Subject: Six-axis robot arm for machine tending

Hello,

We sell machine-tending equipment from a catalogue to small machine shops. We now want our own six-axis collaborative robot arm to load and unload lathes and mills, and expect to build 500 a year.

It must carry 16 kg, gripper included, with the load's centre up to 100 mm in front of the tool face. We need 850 mm of reach from the shoulder's axis to the wrist's centre, 150°/s on every axis and ±0.05 mm repeatability. The elbow should turn 140° each way and the other joints 300°. Two people must be able to lift it, so 42 kg at most.

The shops have coolant mist and dust: IP54, 5 to 40 °C. Nothing outside may snag on a machine door. The arm works beside people, under ISO 10218-1. If the supply fails it must hold its load, with the tool face sinking no more than 40 mm, and a joint must be movable without power.

It stands upright on our pedestal, whose round top is 250 mm across, with four M10 threads on a 190 mm circle. Two 8 mm dowels lie opposite each other on that circle, each 10° from a bolt. Our control box gives 48 V DC, 600 W typical and 2 kW peak, and a CAN bus, through one M23 hybrid plug. Grippers fit ISO 9409-1-50-4-M6 and take 24 V, 0.7 A from an eight-pole M8 socket. Operators teach positions by guiding the arm from its tool end.

Parts and assembly should cost no more than 9,000 dollars an arm. We are a machining and assembly shop. Tooling must pay for itself within 1,500 arms, and our fitters should not have to set mechanisms by feel. A customer's technician must be able to exchange a joint with hand tools.

Regards

The designer's answer:

**What 16 kg asks of each joint**

I make the upper arm 480 mm and the forearm 370 mm, so 850 mm is reached even with the wrist turned square to the arm. In line, the wrist adds 117.5 mm.

The tool face then lies at most 1,007 mm from the shoulder's axis (850 + √(117.5² + 103.5²)), and the payload there asks 16 × 9.81 × 1.007 = 158 N m. With the arm's own weight I estimate 252 N m at the shoulder J2, 113 at the elbow J3 and 28 at the first wrist joint J4. Moving the load 100 mm forward lengthens each lever by 78 mm and adds 12 N m: 264, 125 and 40 N m. J5 carries about 32 N m of payload. J1 is vertical and J6 carries a centred load, so both mainly accelerate.

**Three joint sizes**

Six large joints at about 9 kg each would weigh 54 kg, over the limit before any link is added. Six different sizes would need six sets of tooling. I use three: large for J1 and J2, medium for J3, small for J4 to J6.

A planetary gearbox with 3 arc minutes of play would let the tool move 0.9 mm at 1,007 mm. Strain wave reducers avoid that play, and their crossed roller bearing also carries the output. The flexible gear stands still, so the ratios are 121 and 101.

- **Large:** 3.2 N m × 121 × 0.75 = 290 N m from the motor. The reducer's 281 N m average limits it to 280, with 430 at peak. 3,600 rpm gives 178°/s.
- **Medium:** 140 N m rated, 200 peak and 267°/s.
- **Small:** 45 N m rated, 70 peak and 178°/s.

All exceed the estimated static loads. At full load and reach J2 has 430 − 264 = 166 N m left to accelerate, so the controller must start and stop more gently there.

**Joining closed modules with a spanner**

Each joint is a T: the output at one end, a cap at the other and a port at the side. A port takes the next module's flange in a 2 mm deep recess.

On a large joint only 6.5 mm separates the flange's back from the housing, so an M5 × 20 screw cannot be put in from there. Instead ten screws wait in the rim. Their heads pass through keyholes, a 12° twist seats them, and a spanner tightens them through the gap. One radial screw fixes the angle. At 8 kN a screw and a friction of 0.15, the joint holds 10 × 8,000 × 0.15 × 0.0655 = 786 N m. That covers the 430 N m peak, but barely the 730 at which the brake's clutch slips. At 10 kN it would hold 982; whether the cast threads bear that must be worked out before release.

**Links that stay stiff**

The upper arm is a 114 × 4 mm tube of 6061. Under the payload its bending lowers the tool by about 0.17 mm. An 80 × 3 mm tube would give 0.67 mm there, but serves as the lighter loaded forearm. Turned flanges are bonded 32 mm deep into each end, with two pins as a second hold.

A hollow cast bend carries the forearm 123.5 mm to the side of the upper arm. The wrist steps back 117.5 mm, which leaves the J5 module 6 mm off the upper arm's line and keeps twisting loads small.

**Holding the load without current**

A friction brake of this diameter needs over 100 N of spring force just to hold the load, and a coil to hold that off all day. I let a spring drop a pin between six teeth on the rotor; its coil holds the pin up with 1.4 W.

A rigid stop would shock the gears, so the toothed ring sits in a slip clutch. On the large joint it slips at 2 × 0.35 × 300 N × 0.029 m = 6.1 N m, or about 730 N m at the output. The others slip at about 300 and 70 N m. A spring pressed to a fixed height behind a retaining ring sets this, so fitters adjust nothing. Under a plug in the cap, two fingers lift the pin by a knob.

**Four wires through turning joints**

Outside cables would catch on doors. Two supply and two CAN cores run through every hollow shaft, from board to board. Rubber grips at both ends keep the twist off the terminals. In a large joint a full turn lengthens a core 2.4 mm off centre by (2π × 2.4)² / (2 × 166) = 0.7 mm, and the loose waves hold at least 1.4 mm. Supply cores are 4 mm² up to J3 and 1.5 mm² beyond.

Each joint has its own drive board and two absolute encoders, one on the rotor and one on the output. The output's 20 bits resolve 6 µm at 1,007 mm. Torque sensors in six joints would press on the cost aim, so collisions are found from motor current. On J1 to J3 an aluminium block leads up to 12 W from the board into the housing.

**Keeping mist out**

A rubber band over a split plastic ring closes each turning gap and comes off to reach the screws. Foam gaskets close the caps and the base, and moulded rubber closes the fixed couplings. A rubber plug fills the hole over each brake's knob. The tool flange meets its housing metal to metal, which alone would let mist in, so the fitters close that joint with a bead of sealant. Shaft seals and O-rings keep grease away from the dry clutch.

**Tool and pedestal ends**

The tool flange follows the ISO pattern. Behind it a small board serves the M8 socket, guide button and lamp. The base is 220 mm across, with the pedestal's bolts and dowels and one M23 connector.

**Making 500 a year**

Housings are A356 gravity die castings. Milling one large housing would start from a block of about 152 × 173 × 175 mm, or 12 kg. Casting leaves the seats, faces, threads and wire window to machine. Base and bend are cast too. The port's screw bosses are thicker than the walls that feed them, so the die needs copper chills, and the first castings an X-ray.

Caps, sliding rings and lead guards are moulded plastic; bands and seals are moulded rubber. Shafts, hubs and wire tubes are turned from 42CrMo4, the shafts and tubes then hardened and ground. Flanges and rear plates are turned aluminium, and support plates and brake rings laser cut. Reducers, frameless motors, bearings, solenoids, encoders, shaft seals, connectors and the caps' plugs are bought.

**Assembly and service**

The stator is bonded into the housing. The rotor follows with its bearings, then the rear plate, reducer, output flange and wire tube. Brake, encoders and board go in from the cap's end. Modules are coupled from the base upward, feeding the wires through.

To exchange a joint, the technician first hangs the links beyond it in a sling, lest they drop, then removes caps, disconnects the cores, takes off the bands, split rings and seals over the screws, takes out the radial screws, loosens the others and twists the joint free. The new joint must be calibrated.

**Check against the brief**

- **Payload:** met statically at J3 and J4, not yet surely at J2: at 100 mm offset I estimate 264, 125 and 40 N m against 280, 140 and 45. J2's margin of 6% hangs on the arm's own weight, so that must be summed from the model.
- **Reach:** met, 967.5 mm in line against 850.
- **Speed:** met, 178°/s on the slowest axes against 150; acceleration falls at full load.
- **Travel:** met at J1 and the wrist with ±360°, and at the elbow with ±165°, though from 158° the wrist can meet the shoulder in some poses. Missed at J2 on the pedestal: the joint itself turns ±360°, but the elbow bend meets the pedestal's column before the upper arm hangs straight down. Is 300° in all enough? At 150° each side of upright the bend clears the column by 480 × sin 30° − 58 − 125 = 57 mm; whether the upper arm also clears the M23 plug there as J1 turns is to be checked. Only software limits the turns, so a control fault could overtwist the wires: those limits must be safety-rated, and the wires' twisting life is to be tested.
- **Mass:** about 38 kg against 42, too close for an estimate; the same sum must confirm it.
- **Repeatability, IP54 and 5 to 40 °C:** to be tested.
- **Snagging:** met along the arm; no cable runs outside between base and tool. Open at the tool end: the M8 socket stands 8 mm proud, and the gripper's plug and cable further, so a guard over them must be added.
- **ISO 10218-1:** to be tested. Motor current senses contact less finely than torque sensors, because gear friction hides small forces. Hand guiding also calls for an enabling device and an emergency stop near the gripper; the model has a plain push button, so both must be added, or the risk assessment show why not.
- **Power failure:** from rest, one tooth pitch at J2, J3 and J4 lowers the tool face by 8.7 + 5.5 + 1.6 = 16 mm. Without gear friction the clutches then slip 8.7 × 264/466 + 5.5 × 125/175 + 1.6 × 40/30 = 11 mm more, 27 mm in all. Four teeth instead of six would already use up the 40 mm. The pin's falling time adds to the 27 mm, and at J3's top speed the pin has only 0.9 ms to drop between two teeth, so the 40 mm is to be tested, with the pin's catch at top speed. Missed if the supply fails during a fast downward move: from top speed the clutches may need about 30° to stop J2 or J3, which at J2 is some 500 mm at full reach. That is the price of sparing the gears a rigid stop. Whenever someone is in reach, a safety scanner must slow the arm until it stops within 40 mm and strikes within ISO/TS 15066; that speed is to be worked out. Is the longer stop acceptable with nobody near?
- **Moving without power:** met. Unscrewing a cap would take too long for someone trapped, so a plug pulled from a 28 mm hole in it bares the knob. Holding the arm up as the pin is lifted would take some 260 N at full reach, so relays on each drive board, closed without current, short the motor's phases and let the joint sink slowly. That speed is to be tested, and so are the contacts when they close on a fast motor, and the gears: on a large joint the motor's braking then adds to the clutch's 730 N m, and the reducer bears 892 for a moment. The difference is only 1.3 N m at a motor rated for 3.2, so resistors must limit the short, and their size is to be worked out. However slowly, the joint sinks onto anyone trapped under it, so helpers must take the arm's weight before the pin is lifted, and the arm's manual must say so. Like the boards' other components, the relays aren't drawn.
- **Pedestal and gripper faces:** met, 220 mm base and both bolt patterns.
- **Supply and bus:** 48 V, CAN and the M23 plug are met; 600 W typical and 2 kW peak are to be tested. The motors' ratings add up to 3.9 kW, so the controller must cap what they draw together.
- **Gripper supply and hand guiding:** 24 V, 0.8 A and the button are provided; both are to be tested.
- **Joint exchange:** met with hand tools, but the new joint must be calibrated.
- **No setting by feel:** met for the brakes; the 1.4 to 4 mm of slack in the cores must be measured as they are gripped.
- **Cost and tooling payback:** not costed; suppliers' quotes must settle both before tooling is ordered. Three shared sizes, cast housings and sensing by motor current serve them.

The scanner stands at the machine and isn't in the model below, so the arm's manual must call for it. The speed that it allows holds up the release; the sealant and sling must be in the fitters' and technicians' instructions by then.

design.py (build123d, millimetres) builds the pieces and their assembly, and ends with product, the parts list, where each made piece names the folder of its shop programs. Its other words: bodies: what moves as one, the first standing still; joins: how the copies of a body hold; joints: a tree, each at 0 in the pose drawn; stops: copies that meet at the end of a range; couples: gears, screws, belts and cables; cables: drawn only; order: each copy with the way it comes from, and how far; show: about six seconds of the product at work; stands: false if it is held, hung or bolted down; mounted: what a wall, door or bench holds; yearly: how many are made in a year; spec: the ratings, loads, sizes and flows of such a product; drives: what moves each axis; tools: tool points with their payload; unit: two parts of one bought reducer or screw. Part 1 of 3:

FILE: design.py
"""Six-axis collaborative arm for 16 kg: six joint modules in three sizes, two tubes, an elbow bend, a base and a tool end."""

import math
from collections import defaultdict
from dataclasses import dataclass
from functools import cache

from build123d import *


# ---------------------------------------------------------------- links and pose
SHOULDER_HEIGHT = 163
UPPER_ARM, FOREARM = 480, 370
ELBOW_OFFSET = 123.5  # from the upper arm's axis to the forearm's
TOOL_LENGTH = 103.5  # from the axis of J5 to the tool face
SWING, PLUG_SIDE = 45, 135  # of the shoulder's axis and of the base's connector, from +x
UPPER_LEAN, FOREARM_LEAN, WRIST_LEAN, TOOL_SWING, TOOL_ROLL = -44.5, 47.5, 49, -90, -180

# ---------------------------------------------------------------- sizes that all joints share
SLANT = 17  # of a cap's rim
CREASE = 0.6  # depth of the leaf-shaped step near a housing's output end
CAP_WALL, SKIRT, CAP_STEP = 2.5, 4.2, 0.6
GASKET, GASKET_WIDTH, GASKET_GAP = 4, 4, 2.8  # foam, squeezed by a third
PILOT = 2  # depth of the recess that centres a flange
COUPLING_SCREWS, TWIST = 10, 12  # screws in a port, and the turn that seats their heads in the keyholes
LOCATOR, LOCATOR_LENGTH, LOCATOR_AT, LOCATOR_Z, LOCATOR_SUNK = 2.5, 6, 7, 0.5, 1.2  # the radial screw that clocks a coupling
NOTCH, NOTCH_DEPTH, LOCATOR_POCKET = 4.45, 1.9, 9  # in the rim, for its head; width of its pocket in the flange
LIP, LIP_TIP, LIP_SQUEEZE = 1.5, 0.4, 0.4  # on both edges of a band
FIN, FIN_REACH, HEEL_SQUEEZE = 0.85, 2, 0.1  # the slanted lip on a sealing band's rubbing edge, and the squeeze of its standing edge
REDUCER_SCREWS, PLATE_RIBS, HUB_SCREWS, BRAKE_TEETH, TUBE_SCREWS = 12, 6, 4, 6, 4
BEARING_WIDTH, SEAL_WIDTH, TUBE_BEARING_WIDTH = 7, 4, 4
TUBE_BEARING_SHOULDER = 1.5  # radial width of the rotor shaft's shoulder under the tube bearing's outer ring
WAVE_LIFT, WAVE_SET = 0.4, 0.7  # what is left of the wave spring's travel, and how far it is pressed
CORD, GLAND, GLAND_WIDTH = 1, 0.8, 1.4  # the O-rings and their seats
TUBE_SCREW, TUBE_SCREW_LENGTH, TUBE_FLANGE, TUBE_DOWEL = 2, 5, 2.5, (2, 6)
TUBE_STEP, TUBE_FLAT = 0.4, 0.3  # the shoulder that the output encoder ring stands on, and the flat for its screw
TUBE_WALL, TUBE_RAMP, SEAT_OVER = 1.25, 3, 1  # the wire tube's waist, the ramps at its ends, and how far a ground seat runs past what sits on it
MAGNET_LAND, SHAFT_WAIST = 4, 10  # the two lands that carry the larger rotors' magnets; how much thinner than its journals the shaft is between them
DOWEL_PROUD, DOWEL_SLOT, DOWEL_SLOT_DEPTH = 3.5, 1, 4  # how far a plate's dowel stands out; the radial play and the depth of its slot
BARB_AT, BARB, BARB_GROOVE = 5, 0.35, 1.85  # of a wire bush, from the tube's end
GRIP_COLLAR, GRIP_SQUEEZE = 1.5, 0.2  # of a cable grip
DECK, BOARD, STUD = 4, 1.6, 10  # thickness of support plate and boards, length of a standoff's stud
DISC, TRACK, READER_WIDTH, READER_IN, READER_OUT, READ_GAP = 3, 2, 14, 5, 9, 0.8  # encoders
ENCODER_SCREW, RING_SCREW_LENGTH, RING_SUNK, READER_SCREW_LENGTH = 2, 5, 2.1, 6
SET_SCREW, SET_LENGTH, SET_HUB = 2.5, 4, 4.5  # the output encoder ring's screw and the hub that it sits in
HUB_FLANGE, LINING, STAR = 1.5, 0.8, 1.5  # the slip clutch: thickness of its flange, washers and rings
TOOTH_ROOT, HUB_FLAT, CLUTCH_PLAY = 1.5, 0.8, 0.3  # radius at a tooth's root, depth of the hub's flats, play of the rings on the hub
CLUTCH_SPRING, CLUTCH_SET, RETAINER, RETAINER_GROOVE = 2, 2, 0.7, (0.5, 0.8)  # its spring's height and how far it is pressed; the ring behind it
PIN_GAP, TAIL, KNOB, KNOB_SUNK = 0.5, 3, (6, 3), 1.5  # the raised pin over the teeth; its tail, and the knob's size and depth under the cap's top
RELEASE, RELEASE_IN, RELEASE_RIM = 28, 4, (32, 1.6)  # the hole in a cap over the knob, how far inward of the knob its middle lies, and its plug's rim
SOLENOID_AT, BRAKE_LEADS_AT, MOTOR_AT, READERS_AT = 140, 65, 225, (90, 320)  # round the axis from the port
BRIDGE_PITCH, BLOCK, BLOCK_SCREW, BLOCK_GRIP, PAD, PAD_GAP = 8.5, (30, 25), 3, 8, 2.5, 2  # rows of the motor's bridge; the heat block and gap pad under it
PLUG, BUS_SOCKET, PLUG_PITCH = (3.8, 6), (6, 5, 4.3, 2.3), 2  # depth and height of a signal plug; depth, width, height and mouth of the bus socket
PLUG_WIDTHS, PLUG_ROOM = (5.5, 9), 0.8  # of the two-pole and four-pole plugs; room round the motor's plug on its way through the plates
SOCKET_HEIGHT, SOCKET_FLOAT, SOCKET_PIN = 5, 0.2, 3.5  # the motor's socket, its play each way in the lead guard, and how far the plug's pins enter it
GUARD_WALL, GUARD_FOOT, GUARD_RIB, LEAD_BOW = 1.2, 3, (1, 2), 1.2  # the lead guard, its depth in the rear plate, its ribs; how far it holds the phases outward
TAB, TAB_SCREW, TAB_SCREW_LENGTH = 1.5, ENCODER_SCREW, 5  # the tabs by which lead guard and lead clips are screwed to the support plate
CLIP_EYE, CLIP_WIDTH, CLIP_ARM, CLIP_AT = (2.5, 3.7), 3, 4, 8.3  # a lead clip's eye, width, reach from screw to eye, and place along its lead
PLUG_REACH, LOOP_RADIUS, LOOP_SIDES = 6, 4.5, (-1, -1, 1)  # from solenoid or reader to its plug; the loop of each one's spare lead, and the side that it lies on
THICK_WIRE, THIN_WIRE, BUS_WIRE, SIGNAL_WIRE, BRAKE_WIRE = 3.6, 2.3, 1.3, 1.4, 1.2  # 4 and 1.5 mm2 power, CAN, sensor and solenoid leads
SLACK_WAVES = 5  # crests in which the harness lies inside a wire tube
STOCK, DRAFT = 1.5, 1.5  # machining stock and draft of the castings
LEAD_IN = 0.5
FIT, TURNED_FIT = 0.04, 0.06  # clearance of a pilot with a ground face, and of one between two turned faces
TRUE_FIT = 0.02  # clearance of the seats that centre the rotor, the reducer's cam and the output encoder, and of a dowel in the piece that lifts off it
PRESS = 0.01  # interference of a bearing's ring
COUPLING_FIT = 0.1  # clearance of a flange in its rim
STRETCH = 1.8  # of a sealing band, on its diameter
GLUE = 0.05  # play of a bonded seat

# metric screws: pitch, clearance hole, socket head and its key, hexagon head's flats and height, captive washer
PITCH = {2: 0.4, 2.5: 0.45, 3: 0.5, 4: 0.7, 5: 0.8, 6: 1, 8: 1.25}
CLEAR = {2: 2.4, 2.5: 2.9, 3: 3.4, 4: 4.5, 5: 5.5, 10: 11}
HEAD = {2: 3.8, 2.5: 4.5, 3: 5.5, 4: 7, 5: 8.5}
KEY = {2: 1.5, 2.5: 2, 3: 2.5, 4: 3, 5: 4}
HEXAGON = {3: (5.5, 2), 4: (7, 2.8), 5: (8, 3.5)}
WASHER = {3: (6, 0.5), 4: (8, 0.8), 5: (9, 1)}


def tan(degrees):
    return math.tan(math.radians(degrees))


def tap_lead(m):
    """How far a thread runs on past its screw."""
    return round(1.5 * PITCH[m] + 0.1, 1)


@dataclass(eq=False)
class Size:
    """One size of joint module. Its origin is where the joint's axis meets the port's; z runs from the output to the cap, x to the port."""

    name: str
    # outside: barrel, its end, the output's coupling plane, the port's rim, the cap's top, the slanted rim on the axis, the port's blend, the cap's bead
    dia: float
    end: float
    out: float
    port: float
    top: float
    rim: float
    blend: float
    bead: float
    # coupling: screw, its length and circle, the flange's thickness at rim and hub, the keyhole; the casting's wall, the port's middle pocket, the wire window
    bolt: float
    bolt_length: float
    bolt_circle: float
    flange: float
    hub: float
    keyhole: float
    wall: float
    eye: float
    window: float
    # strain wave reducer: frame, ratio, outer ring and its clearance in the bored H7 seat, circular spline, the widths of spline, bearing and brim, both rings of screws, mass
    frame: int
    ratio: int
    reducer: float
    seat_fit: float
    spline: float
    spline_width: float
    roller_width: float
    brim: float
    reducer_circle: float
    reducer_length: float
    output_circle: float
    output_length: float
    reducer_grams: float
    # frameless motor: stator, stack, end winding, bare rim, stator bore, rotor bore, lift off the bulkhead, phase lead, slots, poles, masses
    stator: float
    stack: float
    overhang: float
    bare: float
    air: float
    rotor: float
    lift: float
    lead: float
    slots: int
    poles: int
    motor_grams: tuple
    # rotor shaft: journal, bearing, the wave spring's thickness, waves and newtons, the seal and its rubber, bore, screws in both ends; wire tube: journal, its bearing and seal, the seal's width, bore
    shaft: float
    bearing: float
    wave: tuple
    seal: float
    seal_rubber: str
    bore: float
    hub_screw: float
    hub_length: float
    hub_circle: float
    tube: float
    tube_bearing: float
    tube_seal: float
    tube_bore: float
    # brake: the clutch's width, a tooth's, the spring's thickness, waves, newtons and width; pin, its buffer and stroke; the solenoid's can and the thread on its nose
    clutch: float
    tooth: float
    clutch_spring: tuple
    pin: float
    buffer: tuple
    stroke: float
    solenoid: tuple
    nose: tuple
    # the rear plate's wall and dowels; the output encoder's set screw from the tube's dowel; posts: thread, circle, count, two lengths; pitch of the power terminals, wire in the port and in the shaft, height of its waves there
    brake_room: float
    dowel: tuple
    set_at: float
    post: float
    post_circle: float
    post_count: int
    posts: tuple
    terminal: float
    wire: float
    shaft_wire: float
    slack: float
    # ratings: the motor's N m, rpm and rms amps; the reducer's greatest average and repeated peak N m; at the joint, N m rated and peak, and degrees a second
    motor: tuple
    gear: tuple
    torque: tuple
    speed: float

    def __post_init__(self):
        self.radius, self.port_dia, self.pilot = self.dia / 2, self.dia - 2, self.dia - 6
        self.land, self.boss_radius = self.pilot - COUPLING_FIT, self.bolt + 1
        self.pitch_dia = 2.54 * self.frame
        self.oring, self.brim_oring = round(self.pitch_dia + 3), self.spline + 7
        self.thread_depth = self.bolt_length - self.flange - WASHER[self.bolt][1] + tap_lead(self.bolt)
        self.reducer_thread = self.reducer_length - self.roller_width - self.brim + tap_lead(self.bolt)
        # heights along the axis, from the output up
        self.face = -self.out - PILOT
        self.spline_z = self.face + self.hub
        self.roller_z = self.spline_z + self.spline_width
        self.brim_z = self.roller_z + self.roller_width
        self.seat = self.brim_z + self.brim
        self.cam_seat = self.spline_z + 1.5 + self.hub_screw
        self.hub_grip = self.hub_length - 2 * self.hub_screw
        self.shaft_bottom = self.cam_seat + self.hub_grip
        self.front_z = self.seat + SEAL_WIDTH + 1.5
        self.floor = self.front_z + BEARING_WIDTH
        self.stack_z = self.floor + self.lift + self.overhang
        self.winding_top = self.stack_z + self.stack + self.overhang
        self.rear_z = self.winding_top + 1
        self.sleeve_top = self.rear_z + 4
        self.plate_top = self.rear_z + BEARING_WIDTH + 3.5
        self.shaft_top = self.plate_top + 0.5
        self.tube_bearing_z = self.shaft_top - TUBE_BEARING_WIDTH - 0.3
        self.star_z = self.shaft_top + HUB_FLANGE + LINING
        self.clamp_z = self.star_z + STAR + LINING
        self.retainer_z = self.clamp_z + STAR + CLUTCH_SPRING
        self.deck = self.plate_top + self.brake_room
        self.hub_top = self.deck + DECK - READ_GAP - DISC
        self.disc_z = self.deck + DECK + DISC + READ_GAP
        self.tube_top = self.disc_z + DISC + SET_HUB + 0.5
        self.board_z = self.deck + DECK + self.posts[0]
        self.post_top = self.board_z + BOARD + self.posts[1]
        # the stator sleeve, and the channel round it that the harness rises in
        self.sleeve = self.stator / 2 + self.wall
        self.nest = self.stator - 2 * self.bare + 2
        self.plate_circle = self.stator + 3 * self.wall + 1
        self.plate_dia = math.floor(2 * self.inside(self.sleeve_top) - 1.5)
        self.plate_length = 4 + 2.5 * self.post + 0.5 * (self.post % 2)
        self.plate_thread = self.plate_length - (self.plate_top - self.sleeve_top) + tap_lead(self.post)
        self.wire_x = self.sleeve + self.wire / 2 + 1.2
        self.lead_radius = self.stator / 2 - self.bare - self.lead / 2
        # brake, encoders and board
        self.barrel = self.disc = self.shaft + 2
        self.ring_dia = self.barrel + 2 * self.clutch
        self.pin_radius = self.ring_dia / 2 + 0.6 + self.buffer[0] / 2
        self.board_dia = self.post_circle + 4 * self.post - 4
        self.bridge_y = -self.disc / 2 - 1.5 - BLOCK[1] / 2
        self.cooled = self.motor[2] > 10  # its bridge needs a heat block
        self.stem = self.tube - FIT
        self.ring_seat = self.stem - 2 * TUBE_STEP
        self.tube_flange, self.tube_circle = self.tube + 15, self.tube + 9

    def inside(self, z):
        """The barrel's inner radius above the sleeve, which narrows by a degree of draft."""
        return self.radius - self.wall + 1 - (self.rim + self.radius * tan(SLANT) - z) * tan(1)


# the first row of each size is its outside
LARGE = Size("Large", dia=152, end=87, out=100, port=97, top=103, rim=65, blend=9, bead=6,
             bolt=5, bolt_length=20, bolt_circle=131, flange=8.5, hub=12, keyhole=10.5, wall=4.5, eye=48, window=20,
             frame=32, ratio=120, reducer=142, seat_fit=0.03, spline=110, spline_width=14, roller_width=24, brim=4,
             reducer_circle=132, reducer_length=40, output_circle=100, output_length=30, reducer_grams=2970,
             stator=115, stack=25, overhang=6.5, bare=2.8, air=87, rotor=72, lift=8, lead=3, slots=24, poles=28, motor_grams=(549, 370, 367),
             shaft=50, bearing=65, wave=(0.8, 6, 350), seal=58, seal_rubber="FKM", bore=29, hub_screw=4, hub_length=16, hub_circle=41, tube=25, tube_bearing=32, tube_seal=4, tube_bore=20,
             clutch=5.5, tooth=8, clutch_spring=(0.9, 3, 300, 4.75), pin=6, buffer=(14, 6), stroke=3.5, solenoid=(22, 17), nose=(16, 1),
             brake_room=13, dowel=(4, 10), set_at=120, post=4, post_circle=126, post_count=4, posts=(30, 25), terminal=7.5, wire=THICK_WIRE, shaft_wire=THICK_WIRE, slack=2.5,
             motor=(3.2, 3600, 28), gear=(281, 459), torque=(280, 430), speed=178)
MEDIUM = Size("Medium", dia=118, end=68, out=77, port=66, top=80, rim=51, blend=5, bead=4,
              bolt=4, bolt_length=12, bolt_circle=99, flange=5.5, hub=10, keyhole=9, wall=4, eye=38, window=16,
              frame=25, ratio=100, reducer=110, seat_fit=0.02, spline=85, spline_width=10, roller_width=20, brim=3.5,
              reducer_circle=102, reducer_length=35, output_circle=77, output_length=25, reducer_grams=1310,
              stator=85, stack=23, overhang=5.5, bare=2.2, air=63, rotor=51, lift=1, lead=2.4, slots=18, poles=20, motor_grams=(291, 170, 191),
              shaft=40, bearing=52, wave=(0.7, 5, 230), seal=47, seal_rubber="FKM", bore=20, hub_screw=3, hub_length=12, hub_circle=32, tube=17, tube_bearing=23, tube_seal=3, tube_bore=13,
              clutch=5, tooth=7, clutch_spring=(0.65, 3, 180, 4), pin=6, buffer=(14, 6), stroke=3.5, solenoid=(22, 17), nose=(16, 1),
              brake_room=12, dowel=(3, 8), set_at=270, post=3, post_circle=96, post_count=3, posts=(18, 15), terminal=7.5, wire=THICK_WIRE, shaft_wire=THIN_WIRE, slack=2.2,
              motor=(1.9, 4500, 21), gear=(140, 204), torque=(140, 200), speed=267)
SMALL = Size("Small", dia=88, end=56, out=64, port=53.5, top=66, rim=40, blend=7, bead=3,
             bolt=3, bolt_length=12, bolt_circle=72, flange=5, hub=9, keyhole=7, wall=3.5, eye=30, window=12,
             frame=17, ratio=100, reducer=80, seat_fit=0.02, spline=60, spline_width=7, roller_width=16, brim=3,
             reducer_circle=74, reducer_length=25, output_circle=54, output_length=20, reducer_grams=520,
             stator=60, stack=14, overhang=4.5, bare=1.8, air=43, rotor=33, lift=1, lead=1.6, slots=18, poles=20, motor_grams=(95, 80, 69),
             shaft=30, bearing=42, wave=(0.6, 4, 120), seal=37, seal_rubber="NBR", bore=14, hub_screw=2.5, hub_length=12, hub_circle=24.5, tube=12, tube_bearing=18, tube_seal=3, tube_bore=8.5,
             clutch=3.25, tooth=4.5, clutch_spring=(0.45, 3, 55, 1.6), pin=4, buffer=(8.5, 4), stroke=2.5, solenoid=(15, 14), nose=(10, 0.75),
             brake_room=10, dowel=(3, 8), set_at=90, post=3, post_circle=68, post_count=3, posts=(15, 12), terminal=5, wire=THIN_WIRE, shaft_wire=THIN_WIRE, slack=1.7,
             motor=(0.6, 3000, 5), gear=(51, 70), torque=(45, 70), speed=178)

# ---------------------------------------------------------------- tubes
UPPER_TUBE, FOREARM_TUBE = (114, 4), (80, 3)  # diameter
LAP, BOND = 32, 0.15  # length and play of the bonded spigots
COLLAR_SEAL, COLLAR_GAP = 2, 1.6  # the seal between a rim and a flange's collar, and its room
CROSS_PIN, CROSS_PIN_SPREAD = (5, 8), 40  # two flush pins clock each flange in its tube, and bear it if the glue fails


@dataclass(eq=False)
class Link:
    """A tube's end flange. From the coupling plane: the collar that shows, the plate's back, the spanner gap's end, the trim ring's end, the tube's end. pins_at: the side that its pins are on."""

    name: str
    size: Size
    tube: tuple
    collar: float
    plate: float
    gap: float
    trim: float
    shoulder: float
    neck: float
    bore: float
    bolt_length: float
    pins_at: float

    def __post_init__(self):
        self.socket = self.tube[0] - 2 * self.tube[1] + 0.5


SHOULDER_LINK = Link("Shoulder", LARGE, UPPER_TUBE, collar=11, plate=12, gap=19.5, trim=21, shoulder=39, neck=110, bore=98, bolt_length=25, pins_at=0)
ELBOW_LINK = Link("Elbow", MEDIUM, UPPER_TUBE, collar=0, plate=3.5, gap=9, trim=10, shoulder=17, neck=82, bore=72, bolt_length=12, pins_at=0)
FOREARM_LINK = Link("Forearm", SMALL, FOREARM_TUBE, collar=4, plate=4.5, gap=9.7, trim=10.5, shoulder=18, neck=59, bore=50, bolt_length=12, pins_at=180)
LINKS = SHOULDER_LINK, ELBOW_LINK, FOREARM_LINK

# ---------------------------------------------------------------- elbow bend
BEND_X, BEND_Z = ELBOW_OFFSET - MEDIUM.out, 60.5  # its two rims, from where J3 meets the forearm's axis
BEND_FULLNESS = 2.25  # of its outer curve; 2 would be an ellipse
BEND_WALL, BEND_RIMS, BEND_BORES = 5, (14, 12.5), (82, 56)
UPPER_TUBE_LENGTH = UPPER_ARM - LARGE.port - MEDIUM.port - SHOULDER_LINK.shoulder - ELBOW_LINK.shoulder
FOREARM_TUBE_LENGTH = FOREARM - BEND_Z - SMALL.port - 2 * FOREARM_LINK.shoulder

# ---------------------------------------------------------------- base
BASE_DIA, BASE_FLANGE, BASE_STEP = 220, 16, (162, 20)
BASE_TOP = SHOULDER_HEIGHT - LARGE.out
BASE_ROOM, BASE_MOUTH, BASE_CEILING = 124, 112, 45
BASE_BOLT, BASE_CIRCLE, BASE_SPOT, BASE_SPOT_DEPTH = 10, 190, 22, 1.2  # the spot faces take ISO 7089 washers
BASE_DOWEL, BASE_DOWEL_AT = 8, 55
BOSS_FACE, BOSS_WIDTH, BOSS_TOP = 98, 52, 54
BOSS_POCKET = 67, 30  # its middle and diameter
INLET, INLET_PITCH, INLET_Z, INLET_LENGTH = 25, 1.5, 35, 13  # M23 connector with an M25 x 1.5 panel thread
COVER_DIA, COVER, COVER_CIRCLE, COVER_SCREW, COVER_SCREW_LENGTH = 174, 3, 154, 3, 10
COVER_SUNK, COVER_LEDGE = 0.3, 1.5  # how far the cover lies under the mounting face, and the ledge that it is drawn onto
BASE_GASKET, BASE_GASKET_GAP = 2, 1.4  # foam, and its room inside the ledge

# ---------------------------------------------------------------- tool end; its z runs from the rim back to J6
TOOL_DIA, TOOL_BODY, TOOL_ROOM = 87, 25.5, 62
TOOL_FACE, TOOL_PLATE_DIA = TOOL_LENGTH - SMALL.out, 82
# ISO 9409-1-50-4-M6: boss 63 h8, recess 31.5 H7, four M6 and a 6 H7 dowel hole on a 50 circle
TOOL_BOSS, TOOL_BOSS_HEIGHT, TOOL_RECESS, TOOL_RECESS_DEPTH, TOOL_CIRCLE, TOOL_THREAD, TOOL_THREAD_DEPTH, TOOL_DOWEL = 63, 6, 31.5, 6.5, 50, 6, 9, 6
TOOL_SCREWS_AT, TOOL_SCREW_LENGTH, TOOL_SCREW_SUNK, TOOL_SCREW_THREAD = (36, 72, 108, 144, 180, 216, 252, 324), 25, 3.2, 5.5
TOOL_PIN, TOOL_PIN_AT = (3, 8), 162  # the dowel between body and flange
FITTING_Z, FITTING_SEAT = -17.5, 42.5
FITTINGS = {"Guide button": (-72, 10, 13), "Status lamp": (-8, 8, 10), "Tool socket": (22, 8, 11)}  # angle, thread, collar
FITTING_PITCH, FITTING_LENGTH = 1, 10
TOOL_BOARD_DIA, TOOL_BOARD_CIRCLE, TOOL_BOARD_START, TOOL_BOARD_SCREW, TOOL_BOARD_ROOM = 61, 54, 67.5, 2.5, 48
TOOL_BOARD_Z = PILOT - TOOL_BODY
TOOL_PLUGS_X, TOOL_POWER_PLUG, TOOL_POWER_PITCH = (-2.2, 3.5), (6.5, 9, 8), 3.5
TOOL_SOCKETS, PORT_SOCKET, PORT_PITCH, PORT_WIRE = 20, (3.4, 11.5, 4.7), 1.25, 0.8  # the fittings' plugs: each passes its fitting's tapped hole
TOOL_LEAD_BEND, TOOL_LOOP = 7, 10  # radii of the harness's bends and of its spare loops over the tool board

UP = (Align.CENTER, Align.CENTER, Align.MIN)
DOWN = (Align.CENTER, Align.CENTER, Align.MAX)


# ---------------------------------------------------------------- helpers
def polar(radius, angle):
    return radius * math.cos(math.radians(angle)), radius * math.sin(math.radians(angle))


def circle_of(diameter, count, start=0):
    return [polar(diameter / 2, start + 360 * k / count) for k in range(count)]


def at_height(points, z, flip=False):
    return [Location((x, y, z), (180 * flip, 0, 0)) for x, y in points]


def corners(profile):
    """A profile is a list of (diameter, z) or (diameter, z, chamfer); this gives its points as (radius, z) with the chamfers cut."""
    flat, out = [Vector(p[0] / 2, p[1]) for p in profile], []
    for k, p in enumerate(profile):
        near = (flat[k - 1], flat[(k + 1) % len(flat)]) if len(p) > 2 else ()
        out += [flat[k] + (q - flat[k]).normalized() * p[2] for q in near] or [flat[k]]
    return [(round(p.X, 4), round(p.Y, 4)) for p in out]


def turned(profile):
    """The solid that a profile sweeps about z."""
    with BuildPart() as body:
        with BuildSketch(Plane.XZ):
            with BuildLine():
                Polyline(corners(profile), close=True)
            make_face()
        revolve(axis=Axis.Z)
    return body.part


def ring(bore, outer, z0, z1, edge=0):
    return turned([(d, z, edge) if edge else (d, z) for d, z in ((bore, z0), (outer, z0), (outer, z1), (bore, z1))])


def cone(dia, z0, z1, draft):
    """Of that diameter at z0, narrowing toward z1."""
    return turned([(0, z0), (dia, z0), (dia - 2 * abs(z1 - z0) * tan(draft), z1), (0, z1)])


def drilled_depth(thread, depth):
    return depth + 3 * PITCH[thread]


def tapped(thread, depth):
    """A blind tapped hole down from z = 0, with the tap drill's run-on and point."""
    core, deep = thread - PITCH[thread], drilled_depth(thread, depth)
    return turned([(0, 0), (thread, 0), (thread, -depth), (core, -depth), (core, -deep), (0, -deep - core / 2 * tan(20))])


def drilled(dia, depth):
    return turned([(0, 0), (dia, 0), (dia, -depth), (0, -depth)])


def counterbored(screw, sunk, depth):
    return turned([(0, 0), (HEAD[screw] + 0.5, 0), (HEAD[screw] + 0.5, -sunk), (CLEAR[screw], -sunk), (CLEAR[screw], -depth), (0, -depth)])


def copies_of(shape, places):
    return [place * shape for place in places]


def rim_plane(height):
    return Plane(origin=(0, 0, height), x_dir=(1, 0, tan(SLANT)), z_dir=(-tan(SLANT), 0, 1))


def port_plane(x):
    """Looks out of the port; its own x points to the cap."""
    return Plane(origin=(x, 0, 0), x_dir=(0, 0, 1), z_dir=(1, 0, 0))


def radial(radius, angle, z):
    """A place on a barrel, with its z pointing outward."""
    return Rot(0, 0, angle) * Location((radius, 0, z), (0, 90, 0))


# ---------------------------------------------------------------- the coupling between two modules
def coupling_points(s):
    return circle_of(s.bolt_circle, COUPLING_SCREWS, 180 / COUPLING_SCREWS)


def locator_place(s):
    return radial(s.pilot / 2 - LOCATOR_SUNK, LOCATOR_AT, LOCATOR_Z)


@cache
def rim_cut(s):
    """What is machined from a rim at z = 0 that takes a flange: the recess, ten threads and the locating screw's notch."""
    with BuildPart() as cut:
        add(turned([(0, -PILOT), (s.pilot, -PILOT), (s.pilot, -LEAD_IN), (s.pilot + 2 * LEAD_IN, 0), (s.dia + 1, 0), (s.dia + 1, STOCK + 0.5), (0, STOCK + 0.5)]))
        add(copies_of(tapped(s.bolt, s.thread_depth), at_height(coupling_points(s), -PILOT)))
        with Locations(Rot(0, 0, LOCATOR_AT) * Pos(s.pilot / 2, 0, -NOTCH_DEPTH)):
            Box(8, NOTCH, PILOT, align=UP)
    return cut.part


@cache
def keyhole_cut(s, back):
    """What is machined from a flange whose coupling plane is z = 0: ten keyholes, and the seat and thread of the locating screw."""
    first = 180 / COUPLING_SCREWS
    with BuildPart() as cut:
        with BuildSketch(Plane.XY.offset(-PILOT)):
            for k in range(COUPLING_SCREWS):
                angle = first + 360 * k / COUPLING_SCREWS
                SlotArc(Edge.make_circle(s.bolt_circle / 2, start_angle=angle, end_angle=angle + TWIST), CLEAR[s.bolt])
            with PolarLocations(s.bolt_circle / 2, COUPLING_SCREWS, first + TWIST):
                Circle(s.keyhole / 2)
        extrude(amount=back + PILOT + 0.3)
        with BuildSketch(Plane.XY.offset(-PILOT)):
            with PolarLocations(s.pilot / 2 - LOCATOR_SUNK, 1, LOCATOR_AT):
                RectangleRounded(12, LOCATOR_POCKET, 2, align=(Align.MIN, Align.CENTER))
        extrude(amount=locator_pocket(back))
        add(locator_place(s) * tapped(LOCATOR, LOCATOR_LENGTH + tap_lead(LOCATOR)))
    return cut.part


def locator_pocket(back):
    """Its depth: blind where the flange is thick enough."""
    return back + PILOT + 0.3 if back < 4 else 5.2


def make_hexagon_screw(m, length):
    """With a captive washer."""
    (flats, high), (wide, thick) = HEXAGON[m], WASHER[m]
    with BuildPart() as screw:
        add(turned([(0, thick - length), (m, thick - length, 0.4), (m, 0), (wide, 0), (wide, thick), (0, thick)]))
        with BuildSketch(Plane.XY.offset(thick)):
            RegularPolygon(flats / 2, 6, major_radius=False)
        extrude(amount=high)
    return screw.part


def make_socket_screw(m, length):
    with BuildPart() as screw:
        add(turned([(0, -length), (m, -length, 0.12 * m), (m, 0), (HEAD[m], 0), (HEAD[m], m, 0.1 * m), (0, m)]))
        with BuildSketch(Plane.XY.offset(m)):
            RegularPolygon(KEY[m] / 2, 6, major_radius=False)
        extrude(amount=-0.55 * m, mode=Mode.SUBTRACT)
    return screw.part


def make_countersunk_screw(m, length):
    with BuildPart() as screw:
        add(turned([(0, -length), (m, -length, 0.1 * m), (m, -0.62 * m), (2.24 * m, 0), (0, 0)]))
        with BuildSketch():
            RegularPolygon(m / 3, 6, major_radius=False)
        extrude(amount=-0.44 * m, mode=Mode.SUBTRACT)
    return screw.part


def make_dowel(dia, length):
    return turned([(0, 0), (dia, 0, 0.1 * dia), (dia, length, 0.1 * dia), (0, length)])


def sliding_ring_profile(s):
    high, lean = s.out - s.end - 0.3, 2 * (s.out - s.end) * tan(0.6)
    return [(s.land, 0), (s.pilot + 3, 0), (s.pilot + 3 - lean, high), (s.land + lean, high)]


def make_sliding_ring(s):
    """Split, so that it springs over the flange."""
    with BuildPart() as slider:
        add(turned(sliding_ring_profile(s)))
        with BuildSketch():
            with PolarLocations(s.pilot / 2, 1, LOCATOR_AT):
                Rectangle(10, HEAD[LOCATOR] + 1)
        extrude(amount=s.out - s.end, taper=-1, mode=Mode.SUBTRACT)
    return slider.part


def rubber_band(seat, outer, z0, z1):
    """As moulded: its bore is under the seat that it is stretched over, and a lip on each edge presses on the face beside it."""
    bore, low, high = (seat - STRETCH) / 2, z0 - LIP_SQUEEZE, z1 + LIP_SQUEEZE
    with BuildPart() as band:
        with BuildSketch(Plane.XZ):
            Polygon((bore, low), (bore + LIP_TIP, low), (outer / 2, low + LIP), (outer / 2, high - LIP), (bore + LIP_TIP, high), (bore, high), align=None)
            fillet(vertices().group_by(Axis.X)[-1], 0.9)
        revolve(axis=Axis.Z)
    return band.part


def notch_tab(s):
    """Plugs the locating screw's notch, and makes its band turn with the rim."""
    with BuildPart() as tab:
        with Locations(Rot(0, 0, LOCATOR_AT) * Pos(s.pilot / 2 + 1.7, 0, -NOTCH_DEPTH - LIP_SQUEEZE)):
            Box(1.8, NOTCH + 0.6, NOTCH_DEPTH + LIP + 0.5, align=UP)
    return tab.part


def make_sealing_band(s):
    """As moulded. It stands on the rim, and only its thin lip, which folds inward, rubs on the housing: 0.5 N m of drag on the largest."""
    bore, outer, low, high = (s.pilot + 3 - STRETCH) / 2, s.radius + 0.2, -HEEL_SQUEEZE, s.out - s.end + LIP_SQUEEZE
    root, thick = high - FIN_REACH, FIN * math.sqrt(2)
    with BuildPart() as band:
        with BuildSketch(Plane.XZ):
            Polygon((bore, low), (bore + LIP_TIP, low), (outer, low + LIP), (outer, root), (outer - FIN_REACH, high), (outer - FIN_REACH - thick / 2, high - thick / 2),
                    (outer - thick, root), (bore, root - 0.6), align=None)
            fillet(vertices().group_by(Axis.X)[-1], 0.9)
        revolve(axis=Axis.Z)
        add(notch_tab(s))
    return band.part


# ---------------------------------------------------------------- housing
def reducer_points(s):
    return circle_of(s.reducer_circle, REDUCER_SCREWS, 180 / REDUCER_SCREWS)


def plate_points(s):
    """The ribs that take the rear plate's screws."""
    return [p for p in circle_of(s.plate_circle, PLATE_RIBS, 180 / PLATE_RIBS) if abs(p[0]) > 1]


def dowel_points(s):
    """In line with the other two, on the rear plate: the support plate takes the first in a hole and the second in a slot."""
    return circle_of(s.plate_circle, 2, 90)


def clocking_point(s):
    """The housing's one dowel, under the second. It lies in a radial slot of the rear plate and only clocks it, and with it the joint's zero; the spigot alone centres it."""
    return dowel_points(s)[1]


def dowel_depth(s):
    return s.dowel[1] - DOWEL_PROUD


def dowel_slot(s):
    with BuildSketch() as slot:
        with Locations(clocking_point(s)):
            SlotCenterToCenter(DOWEL_SLOT, s.dowel[0] + TRUE_FIT, rotation=90)
    return slot.sketch


def post_points(s):
    return circle_of(s.post_circle, s.post_count, 180 / s.post_count)


@cache
def housing_casting(s):
    """The T-shaped gravity die casting, with its machining stock."""
    bottom, mouth, high, rib = -s.end - STOCK, s.port + STOCK, s.top + 10, s.wall - 0.5
    deck, well, ledge = s.sleeve_top + STOCK, s.floor + STOCK, s.stack_z + STOCK
    with BuildPart() as barrel:
        with Locations(Location((0, 0, bottom), (0, 0, 180))):
            Cylinder(s.radius, high - bottom, align=UP)
    with BuildPart() as leaf:  # the step that sweeps round the output end
        with BuildSketch(Plane.XZ):
            with BuildLine():
                edge = [(x * s.radius, z * s.radius - s.end) for x, z in ((-1.02, 0.05), (-0.55, 0.19), (-0.05, 0.47), (0.16, 0.5), (0.45, 0.3), (0.8, 0))]
                Spline(edge)
                Polyline(edge[-1], (edge[-1][0], bottom - 1), (edge[0][0], bottom - 1), edge[0])
            make_face()
        extrude(amount=s.dia, both=True)
        Cylinder(s.radius - CREASE, 2 * high, mode=Mode.SUBTRACT)
    with BuildPart() as pockets:  # in the port: one in the middle and ten between the ribs
        with BuildSketch(port_plane(mouth)):
            Circle(s.port_dia / 2 - s.wall - 0.5)
            Circle(s.eye / 2 + rib, mode=Mode.SUBTRACT)
            with PolarLocations(s.bolt_circle / 2, COUPLING_SCREWS, 180 / COUPLING_SCREWS):
                Rectangle(s.bolt_circle, rib, align=(Align.MAX, Align.CENTER), mode=Mode.SUBTRACT)
                Circle(s.boss_radius, mode=Mode.SUBTRACT)
            fillet(vertices(), s.wall * 0.55)
            Circle(s.eye / 2)
        extrude(amount=0.35 * s.radius - mouth, taper=DRAFT)
        add(barrel.part, mode=Mode.SUBTRACT)
    with BuildPart() as channels:  # between barrel and stator sleeve
        with BuildSketch(Plane.XY.offset(deck)):
            Circle(s.inside(s.sleeve_top) - 0.3)
            Circle(s.sleeve, mode=Mode.SUBTRACT)
            with PolarLocations(s.plate_circle / 2, PLATE_RIBS, 180 / PLATE_RIBS):
                Rectangle(20, 2 * s.post + 2, mode=Mode.SUBTRACT)
            fillet(vertices(), 2)
        extrude(amount=s.seat + drilled_depth(s.bolt, s.reducer_thread) + 2.5 - deck, taper=DRAFT)
    motor_room = turned([(0, high), (2 * s.inside(high), high), (2 * s.inside(deck), deck), (s.stator - 2 * STOCK, deck),
                         (s.stator - 2 * STOCK - 2 * (deck - ledge) * tan(DRAFT), ledge), (s.nest - 4, ledge), (s.nest - 5, well), (0, well)])
    with BuildPart() as casting:
        add(barrel.part)
        with Locations(port_plane(0)):
            Cylinder(s.port_dia / 2, mouth, align=UP)
        fillet(casting.edges().filter_by(GeomType.BSPLINE), s.blend)
        split(bisect_by=rim_plane(s.rim + STOCK), keep=Keep.BOTTOM)
        add([leaf.part, motor_room, channels.part, pockets.part, cone(s.reducer - 2 * STOCK, bottom, s.seat - STOCK, DRAFT)], mode=Mode.SUBTRACT)
    return casting.part


def window_top(s):
    return 0.8 * s.window


def housing_bores(s):
    """From the output up: reducer, the O-ring under its brim, lip seal, front bearing, end winding, stator, rear plate"""
    return [(0, -s.end - 5), (s.dia + 4, -s.end - 5), (s.dia + 4, -s.end), (s.reducer + s.seat_fit, -s.end, LEAD_IN), (s.reducer + s.seat_fit, s.seat),
            (s.brim_oring + 2 * CORD, s.seat), (s.brim_oring + 2 * CORD, s.seat + GLAND), (s.seal - PRESS, s.seat + GLAND, 0.3),
            (s.seal - PRESS, s.front_z), (s.bearing - PRESS, s.front_z), (s.bearing - PRESS, s.floor, LEAD_IN), (s.nest, s.floor), (s.nest, s.stack_z), (s.stator + GLUE, s.stack_z),
            (s.stator + GLUE, s.sleeve_top, LEAD_IN), (s.plate_dia + 0.6, s.sleeve_top), (s.plate_dia + 0.6, s.sleeve_top + 5), (0, s.sleeve_top + 5)]


def make_housing(s):
    with BuildPart() as window:  # the harness's way from the port into the channel
        with BuildSketch(port_plane(s.port)):
            SlotCenterPoint((window_top(s) / 2, 0), (window_top(s), 0), s.window)
        extrude(amount=s.sleeve + 1 - s.port)
    with BuildPart() as housing:
        add(housing_casting(s))
        split(bisect_by=rim_plane(s.rim), keep=Keep.BOTTOM)
        add([turned(housing_bores(s)), window.part, port_plane(s.port) * rim_cut(s), *copies_of(tapped(s.bolt, s.reducer_thread), at_height(reducer_points(s), s.seat, flip=True)),
             *copies_of(tapped(s.post, s.plate_thread), at_height(plate_points(s), s.sleeve_top)),
             *copies_of(drilled(s.dowel[0], dowel_depth(s)), at_height([clocking_point(s)], s.sleeve_top))], mode=Mode.SUBTRACT)
    return housing.part


# ---------------------------------------------------------------- cap
def cap_seat(s):
    return s.rim + GASKET_GAP


def slanted_slice(s, dia, low, high):
    """A slightly drafted disc between two planes parallel to the rim; dia holds on the port's side, where it is highest."""
    reach = s.radius * tan(SLANT) + 12
    with BuildPart() as disc:
        add(cone(dia + 4 * reach * tan(0.6) - 0.25, s.rim - reach, s.rim + reach + 5, 0.6))
        split(bisect_by=rim_plane(low), keep=Keep.TOP)
        split(bisect_by=rim_plane(high), keep=Keep.BOTTOM)
    return disc.part


def cap_dome(s, inset):
    """The cap's cup, or with inset the room in it."""
    low = s.rim - s.radius * tan(SLANT) - 10
    with BuildPart() as dome:
        add(cone(s.dia * 0.967 - 2 * inset + 2 * (s.rim - low) * tan(DRAFT), low, s.top - CAP_STEP - inset, DRAFT))
        fillet(dome.edges().sort_by(Axis.Z)[-1], 3 + s.dia / 70 - inset)
    return dome.part


def cap_pockets(s, grow, z0, z1):
    """The notches that the screws lie in, open to the side; grown, the bosses under them."""
    with BuildPart() as pockets:
        with BuildSketch(Plane.XY.offset(z0)):
            with PolarLocations(s.post_circle / 2 + 10, s.post_count, 180 / s.post_count):
                SlotCenterToCenter(20, HEAD[s.post] + 1 + 2 * grow)
        extrude(amount=z1 - z0, taper=-2)
    return pockets.part


@cache
def cap_outside(s):
    with BuildPart() as bead:
        add(slanted_slice(s, s.dia + 3.6, cap_seat(s) - SKIRT, cap_seat(s) + s.bead))
        fillet(bead.faces().sort_by(Axis.Z)[-1].edges(), 2.4)
    with BuildPart() as body:
        add(cap_dome(s, 0))
        add(cone(s.dia * 0.967 - 2 * (s.top - s.rim) * tan(DRAFT) - 7 - s.dia / 35, s.top - CAP_STEP, s.top, 45))  # the raised panel
        split(bisect_by=rim_plane(cap_seat(s)), keep=Keep.TOP)
        add(bead.part)
        add(cap_pockets(s, 0, s.post_top + CAP_WALL, s.top + 1), mode=Mode.SUBTRACT)
    return body.part


@cache
def cap_room(s):
    with BuildPart() as room:
        add(cap_dome(s, CAP_WALL))
        split(bisect_by=rim_plane(cap_seat(s) - 1), keep=Keep.TOP)
        add(cap_pockets(s, CAP_WALL - 0.3, s.post_top, s.top), mode=Mode.SUBTRACT)
        add(slanted_slice(s, s.dia + 0.9, cap_seat(s) - SKIRT, cap_seat(s)))
        add(slanted_slice(s, s.dia - 4.4, cap_seat(s) - 1, cap_seat(s) + s.bead - CAP_WALL))
        add(copies_of(drilled(CLEAR[s.post], CAP_WALL), at_height(post_points(s), s.post_top + CAP_WALL)))
    return room.part


def make_cap(s):
    with BuildPart() as cap:
        add(cap_outside(s))
        add(cap_room(s), mode=Mode.SUBTRACT)
        add(release_place(s) * drilled(RELEASE, CAP_STEP + CAP_WALL + 1), mode=Mode.SUBTRACT)
    return cap.part


def release_place(s):
    """The middle of the hole over the brake's knob, on the cap's top; it lies inward of the knob to stay on the raised panel."""
    return Pos(*polar(s.pin_radius - RELEASE_IN, SOLENOID_AT), s.top)


def make_release_plug():
    """Its barb snaps in under the cap's wall, and a fingernail under its rim pulls it out. The steel disc in it keeps a push on it off the knob."""
    (rim, high), wall, neck = RELEASE_RIM, CAP_STEP + CAP_WALL, RELEASE + GRIP_SQUEEZE
    return turned([(0, 0), (RELEASE - 4, 0), (RELEASE - 4, -wall - 1.6), (RELEASE - 0.6, -wall - 1.6), (neck + 1, -wall), (neck, -wall), (neck, 0),
                   (rim, 0, 0.6), (rim, high, 0.6), (0, high)])


def gasket_axes(s):
    """Half axes of its outline and of its hole."""
    return [(r / math.cos(math.radians(SLANT)), r) for r in (s.radius, s.radius - GASKET_WIDTH)]


def make_cap_gasket(s):
    with BuildPart() as gasket:
        with BuildSketch():
            Ellipse(*gasket_axes(s)[0])
            Ellipse(*gasket_axes(s)[1], mode=Mode.SUBTRACT)
        extrude(amount=GASKET)
    return gasket.part


# ---------------------------------------------------------------- output flange and wire tube
def output_points(s):
    return circle_of(s.output_circle, REDUCER_SCREWS)


def tube_points(s):
    return circle_of(s.tube_circle, TUBE_SCREWS, 45)


def tube_dowel_point(s):
    return s.tube_circle / 2, 0


def output_flange_profile(s):
    """One O-ring lies under the circular spline, and one round the wire tube's root."""
    collar, back, well, step, gland = s.spline_z + PILOT, s.face + s.flange, s.spline_z - GLAND, s.face + TUBE_FLANGE, s.tube + 2 * GLAND
    return [(s.tube + 0.4, step + GLAND_WIDTH), (gland, step + GLAND_WIDTH), (gland, step, 0.2), (s.tube_flange, step), (s.tube_flange, s.face, 0.3), (s.land, s.face, LEAD_IN), (s.land, back),
            (s.spline + 3.5, back), (s.spline + 3.5, collar), (s.spline + FIT, collar, 0.3), (s.spline + FIT, s.spline_z), (s.oring + 2 * CORD, s.spline_z), (s.oring + 2 * CORD, well), (s.tube + 0.4, well)]


TUBE_THREAD = TUBE_SCREW_LENGTH - TUBE_FLANGE + tap_lead(TUBE_SCREW)


def make_output_flange(s):
    with BuildPart() as flange:
        add(turned(output_flange_profile(s)))
        add(Pos(0, 0, -s.out) * keyhole_cut(s, s.flange - PILOT), mode=Mode.SUBTRACT)
        add(copies_of(counterbored(s.bolt, s.bolt + 0.5, s.hub), at_height(output_points(s), s.face, flip=True)), mode=Mode.SUBTRACT)
        add(copies_of(tapped(TUBE_SCREW, TUBE_THREAD), at_height(tube_points(s), s.face + TUBE_FLANGE, flip=True)), mode=Mode.SUBTRACT)
        add(copies_of(drilled(TUBE_DOWEL[0], TUBE_DOWEL[1] / 2), at_height([tube_dowel_point(s)], s.face + TUBE_FLANGE, flip=True)), mode=Mode.SUBTRACT)
    return flange.part


def tube_lands(s):
    """Diameter, start and end of the two ground lands: the hardened track of the seal, and the seat that the bearing is pressed onto."""
    return (s.tube, s.face + TUBE_FLANGE, s.shaft_bottom + s.tube_seal + SEAT_OVER), (s.tube + PRESS, s.tube_bearing_z - SEAT_OVER, s.shaft_top)


def tube_waist(s):
    """Thin between the lands, so that the output's tilt under load puts less than 100 N on the bearing; the ramps lead the seal's lip on."""
    (track, _, low), (seat, high, _), waist = *tube_lands(s), s.tube_bore + 2 * TUBE_WALL
    return [(track, low), (waist, low + TUBE_RAMP), (waist, high - TUBE_RAMP), (seat, high)]


def wire_tube_profile(s):
    """Steel. Its stem slips through the bearing and its seat is tight in it, so the output encoder ring has no play."""
    (track, back, _), (seat, _, top), flange = *tube_lands(s), s.tube_flange - TURNED_FIT
    return [(s.tube_bore, s.face), (flange, s.face), (flange, back, LEAD_IN), (track, back), *tube_waist(s), (seat, top), (s.stem, top + LEAD_IN),
            (s.stem, s.disc_z), (s.ring_seat, s.disc_z), (s.ring_seat, s.tube_top, 0.3), (s.tube_bore, s.tube_top)]


def barb_groove(s):
    return s.tube_bore + 2 * BARB + 0.1


def make_wire_tube(s):
    """A groove inside each end takes the barbs of the cable grip and of the bush."""
    with BuildPart() as tube:
        add(turned(wire_tube_profile(s)))
        with Locations((0, 0, s.face + BOARD), (0, 0, s.tube_top - BARB_AT - BARB_GROOVE)):
            Cylinder(barb_groove(s) / 2, BARB_GROOVE, align=UP, mode=Mode.SUBTRACT)
        with Locations(Rot(0, 0, s.set_at) * Pos(s.ring_seat / 2 - TUBE_FLAT, 0, s.tube_top)):
            Box(1, s.tube, SET_HUB, align=(Align.MIN, Align.CENTER, Align.MAX), mode=Mode.SUBTRACT)
        add(copies_of(drilled(CLEAR[TUBE_SCREW], TUBE_FLANGE), at_height(tube_points(s), s.face, flip=True)), mode=Mode.SUBTRACT)
        add(copies_of(drilled(TUBE_DOWEL[0] + TRUE_FIT, TUBE_FLANGE), at_height([tube_dowel_point(s)], s.face, flip=True)), mode=Mode.SUBTRACT)
    return tube.part


CORES = {"red": (True, 1), "black": (True, -1), "blue": (False, 1), "white": (False, -1)}  # power or bus, and the side of its pair that it lies on


def lane(core, wire):
    """Where a core lies in the bundle of four."""
    power, side = CORES[core]
    return (-0.4 * wire, 0.55 * wire * side) if power else (0.3 * wire + 0.9, 0.8 * side)


def make_cable_grip(s):
    """It opens to take the four cores, and its seat squeezes it shut on them. One in the tube's mouth and one in the board keep the twist off the terminals, and the slack between them."""
    neck, barb, tip = s.tube_bore + GRIP_SQUEEZE, s.tube_bore + 2 * BARB + GRIP_SQUEEZE, BOARD + BARB_GROOVE - 0.1
    with BuildPart() as grip:
        add(turned([(0, -GRIP_COLLAR), (s.tube_bore + 2.5, -GRIP_COLLAR, 0.4), (s.tube_bore + 2.5, 0), (neck, 0), (neck, BOARD), (barb, BOARD), (s.tube_bore - 0.6, tip), (0, tip)]))
        for core, (power, _) in CORES.items():
            with Locations((*lane(core, s.shaft_wire), tip)):
                Hole((s.shaft_wire if power else BUS_WIRE) / 2)
    return grip.part

def make_wire_bush(s):
    """Six slits make fingers of its sleeve."""
    bore, sleeve, collar, barb, tip = s.tube_bore - 1.4, s.tube_bore - 0.1, s.tube_bore + 2.5, BARB_AT + 0.2, BARB_AT + BARB_GROOVE - 0.1
    with BuildPart() as bush:
        add(turned([(bore, -1, 0.3), (collar, -1), (collar, 0), (sleeve, 0), (sleeve, barb), (s.tube_bore + 2 * BARB, barb), (sleeve - 0.4, tip), (bore, tip)]))
        with BuildSketch():
            with PolarLocations(s.tube_bore / 2, 6):
                Rectangle(3, 0.8)
        extrude(amount=tip, mode=Mode.SUBTRACT)
    return bush.part


def make_o_ring(bore):
    with BuildPart() as seal:
        Torus((bore + CORD) / 2, CORD / 2)
    return seal.part


# ---------------------------------------------------------------- strain wave reducer, hat type, on its crossed roller bearing
def raceway(s, play):
    """The line between the two rings: the rollers stand in its vee."""
    middle, deep = s.roller_z + s.roller_width / 2 - 0.5, s.roller_width / 7
    return [(s.spline + 5 + play, middle - deep), (s.spline + 5 + play - 2 * deep, middle), (s.spline + 5 + play, middle + deep)]


def make_reducer_outer_ring(s):
    with BuildPart() as outer:
        add(turned([(s.spline + 5.1, s.roller_z), *raceway(s, 0.1), (s.spline + 5.1, s.brim_z), (s.reducer, s.brim_z), (s.reducer, s.roller_z, LEAD_IN)]))
        add(copies_of(drilled(CLEAR[s.bolt], s.roller_width), at_height(reducer_points(s), s.brim_z)), mode=Mode.SUBTRACT)
    return outer.part


def output_thread(s):
    return s.output_length - (s.hub - s.bolt - 0.5) - s.spline_width + 1


def make_reducer_inner_ring(s):
    with BuildPart() as inner:
        add(turned([(s.pitch_dia + 3, s.roller_z), (s.spline + 4.9, s.roller_z), *raceway(s, -0.1), (s.spline + 4.9, s.brim_z - 1), (s.pitch_dia + 3, s.brim_z - 1)]))
        add(copies_of(drilled(s.bolt, output_thread(s)), at_height(output_points(s), s.roller_z, flip=True)), mode=Mode.SUBTRACT)
    return inner.part


def make_circular_spline(s):
    with BuildPart() as spline:
        add(turned([(s.pitch_dia + 0.6, s.spline_z), (s.spline, s.spline_z, LEAD_IN), (s.spline, s.roller_z), (s.pitch_dia + 0.6, s.roller_z)]))
        add(copies_of(drilled(CLEAR[s.bolt], s.spline_width), at_height(output_points(s), s.roller_z)), mode=Mode.SUBTRACT)
    return spline.part


def make_flexspline(s):
    skin, boss = 0.6, s.spline + 6
    with BuildPart() as hat:
        add(turned([(s.pitch_dia - 2 * skin, s.spline_z + 0.5), (s.pitch_dia, s.spline_z + 0.5), (s.pitch_dia, s.brim_z + 0.5), (boss, s.brim_z + 0.5), (boss, s.brim_z), (s.reducer, s.brim_z),
                    (s.reducer, s.seat, LEAD_IN), (boss, s.seat), (boss, s.brim_z + 0.5 + skin), (s.pitch_dia - 2 * skin, s.brim_z + 0.5 + skin)]))
        add(copies_of(drilled(CLEAR[s.bolt], s.brim), at_height(reducer_points(s), s.seat)), mode=Mode.SUBTRACT)
    return hat.part


def hub_points(s):
    return circle_of(s.hub_circle, HUB_SCREWS, 45)


def make_wave_generator(s):
    """The cam in its flexible bearing."""
    outer, front, well, top = s.pitch_dia - 1.5, s.spline_z + 1, s.hub_circle + HEAD[s.hub_screw] + 1, s.shaft_bottom + PILOT
    with BuildPart() as cam:
        add(turned([(s.bore, s.cam_seat), (well, s.cam_seat), (well, front), (outer, front, 0.3), (outer, s.roller_z, 0.3), (s.shaft + 5, s.roller_z), (s.shaft + 5, top),
                    (s.shaft + PRESS + TRUE_FIT, top, 0.3), (s.shaft + PRESS + TRUE_FIT, s.shaft_bottom), (s.bore, s.shaft_bottom)]))
        add(copies_of(drilled(CLEAR[s.hub_screw], s.hub_grip), at_height(hub_points(s), s.shaft_bottom)), mode=Mode.SUBTRACT)
    return cam.part


# ---------------------------------------------------------------- motor, rotor shaft and its bearings
def stator_slots(s):
    with BuildSketch() as slots:
        with PolarLocations(s.air / 2 + 1.3, s.slots):
            Rectangle(s.stator / 2 - s.bare - s.air / 2 - 1.8, 1.7 * s.air / s.slots, align=(Align.MIN, Align.CENTER))
    return slots.sketch


def make_stator_stack(s):
    with BuildPart() as stack:
        with BuildSketch(Plane.XY.offset(s.stack_z)):
            Circle(s.stator / 2)
            Circle(s.air / 2, mode=Mode.SUBTRACT)
            add(stator_slots(s), mode=Mode.SUBTRACT)
        extrude(amount=s.stack)
    return stack.part


def make_stator_windings(s):
    with BuildPart() as windings:
        with BuildSketch(Plane.XY.offset(s.stack_z)):
            add(stator_slots(s))
        extrude(amount=s.stack)
        for z in (s.stack_z - s.overhang, s.stack_z + s.stack):
            add(ring(s.air + 2, s.stator - 2 * s.bare, z, z + s.overhang))
    return windings.part


def make_rotor_magnets(s):
    outer = s.air / 2 - 0.6
    with BuildPart() as rotor:
        with BuildSketch(Plane.XY.offset(s.stack_z - 2)):
            Circle(outer)
            Circle(s.rotor / 2, mode=Mode.SUBTRACT)
            with PolarLocations(outer, s.poles):
                Rectangle(outer - s.rotor / 2, 0.8, mode=Mode.SUBTRACT)
        extrude(amount=s.stack + 4)
    return rotor.part


def shaft_groove(s):
    """Diameter, start and end of the groove under the magnets, whose own steel ring bridges it. It takes 15 to 20 % off the larger rotors' inertia; the smallest has none."""
    return (s.shaft - SHAFT_WAIST, s.stack_z - 2 + MAGNET_LAND, s.stack_z + s.stack + 2 - MAGNET_LAND) if s.rotor > s.shaft + 4 else None


def rotor_shaft_profile(s):
    """The well at the reducer's end takes the wire tube's seal, and the one at the brake's end its bearing, whose inner ring the shoulder leaves free."""
    journal, seat, low, high, well = s.shaft + PRESS, s.rotor - GLUE, s.stack_z - 2, s.stack_z + s.stack + 2, s.tube_bearing - PRESS
    step, seal_top = [(seat, s.rear_z, 0.3)], s.shaft_bottom + s.tube_seal + 0.3
    relief = (s.tube_bearing - s.bore) / 2 - TUBE_BEARING_SHOULDER
    shoulder = (s.bore, s.tube_bearing_z, relief) if relief > 0 else (s.bore, s.tube_bearing_z)
    if shaft_groove(s):
        waist, z0, z1 = shaft_groove(s)
        step = [(seat, z0, LEAD_IN), (waist, z0), (waist, z1), (seat, z1), (seat, high, LEAD_IN), (s.shaft + 3, high), (s.shaft + 3, s.rear_z)]
    return [(s.bore, seal_top), (well, seal_top), (well, s.shaft_bottom, 0.3), (journal, s.shaft_bottom, LEAD_IN), (journal, s.floor), (s.shaft + 3, s.floor), (s.shaft + 3, low - 2), (s.rotor + 3, low - 2),
            (s.rotor + 3, low), (seat, low), *step, (journal, s.rear_z), (journal, s.shaft_top, LEAD_IN), (well, s.shaft_top, 0.3), (well, s.tube_bearing_z), shoulder]


def shaft_thread(s):
    return 2 * s.hub_screw + tap_lead(s.hub_screw)


def make_rotor_shaft(s):
    with BuildPart() as shaft:
        add(turned(rotor_shaft_profile(s)))
        add(copies_of(tapped(s.hub_screw, shaft_thread(s)), at_height(hub_points(s), s.shaft_top) + at_height(hub_points(s), s.shaft_bottom, flip=True)), mode=Mode.SUBTRACT)
    return shaft.part


def make_bearing_outer_ring(bore, outer, width):
    """With its balls and shields."""
    lip, shield, ball = bore + 0.65 * (outer - bore), bore + 0.3 * (outer - bore) + 0.2, bore + 0.2 * (outer - bore) + 0.1
    return turned([(lip, 0), (outer, 0, 0.3), (outer, width, 0.3), (lip, width), (lip, width - 0.4), (shield, width - 0.4), (shield, 0.65 * width), (ball, 0.5 * width), (shield, 0.35 * width), (shield, 0.4), (lip, 0.4)])


def make_bearing_inner_ring(bore, outer, width):
    land, groove = bore + 0.3 * (outer - bore), bore + 0.2 * (outer - bore)
    return turned([(bore, 0, 0.3), (land, 0), (land, 0.35 * width), (groove, 0.5 * width), (land, 0.65 * width), (land, width), (bore, width, 0.3)])


def make_lip_seal(shaft, outer, width):
    """Its lip faces the reducer's grease."""
    return turned([(outer + 0.2, 0), (outer + 0.2, width, 0.3), (shaft + 1.5, width), (shaft - 0.4, 1), (shaft + 1, 0.3), (shaft + 2.6, width - 1.2), (outer - 2, width - 1.2), (outer - 2, 0)])


def wave_height(s):
    return s.wave[0] + WAVE_LIFT


def wave_washer(bore, outer, thick, waves, height):
    """At its working height."""
    turns, lift = [45 * k / waves for k in range(8 * waves)], (height - thick) / 2
    rims = [Edge.make_spline([(*polar(d / 2, a), lift + polar(lift, waves * a)[0]) for a in turns], periodic=True) for d in (bore, outer)]
    with BuildPart() as spring:
        extrude(Face.make_surface_from_curves(*rims), amount=thick, dir=(0, 0, 1))
    return spring.part


def make_wave_spring(s):
    """It presses harder than the wave generator pulls at peak torque."""
    return wave_washer(s.bearing - 4.4, s.bearing - 0.4, *s.wave[:2], wave_height(s))


def harness_notch(s, half):
    with BuildSketch() as notch:
        with Locations((notch_depth(s), 0)):
            RectangleRounded(30, 2 * half, 3, align=(Align.MIN, Align.CENTER))
    return notch.sketch


def notch_depth(s):
    return s.wire_x - s.wire - 1.5


def lead_pitch(s):
    return s.lead + 1.4


def guard_size(s):
    """The radius of the face that the phases lie on, and half the width inside and outside the cheeks."""
    inside = motor_plug_size(s)[1] / 2 + SOCKET_FLOAT
    return s.lead_radius + LEAD_BOW - s.lead / 2 - 0.1, inside, inside + GUARD_WALL


def socket_z(s):
    return s.board_z - motor_plug_size(s)[2] - SOCKET_HEIGHT


def guard_top(s):
    """Of its wall; above it the phases lean back to their socket."""
    return socket_z(s) - 2 * s.lead - 3


def rib_ends(s):
    return guard_size(s)[0] - GUARD_WALL, s.lead_radius + motor_plug_size(s)[0] / 2 - 1.25


def guard_screws(s):
    """In the guard's own frame."""
    face, _, outside = guard_size(s)
    return [(face + 0.4, side * (outside + 3.2)) for side in (-1, 1)]


def lead_window(s):
    """Its outer edge, depth and width, in both plates: the motor's socket passes it, and the lead guard stands in it."""
    return s.stator / 2 + 0.1, motor_plug_size(s)[0] + 2 * PLUG_ROOM, 2 * guard_size(s)[2] + 2


def lead_way(s):
    outer, depth, width = lead_window(s)
    with BuildSketch() as window:
        with PolarLocations(outer - depth / 2, 1, MOTOR_AT):
            RectangleRounded(depth, width, 2)
    return window.sketch


def guard_slots(s):
    """For its screws; they open inward, so that the screws stop it from moving toward the teeth."""
    with BuildPart() as slots:
        with BuildSketch(Plane.XY.offset(s.deck + DECK)):
            with Locations([(x - 2, y) for x, y in guard_screws(s)]):
                SlotCenterToCenter(4, CLEAR[TAB_SCREW])
        extrude(amount=TAB)
    return slots.part
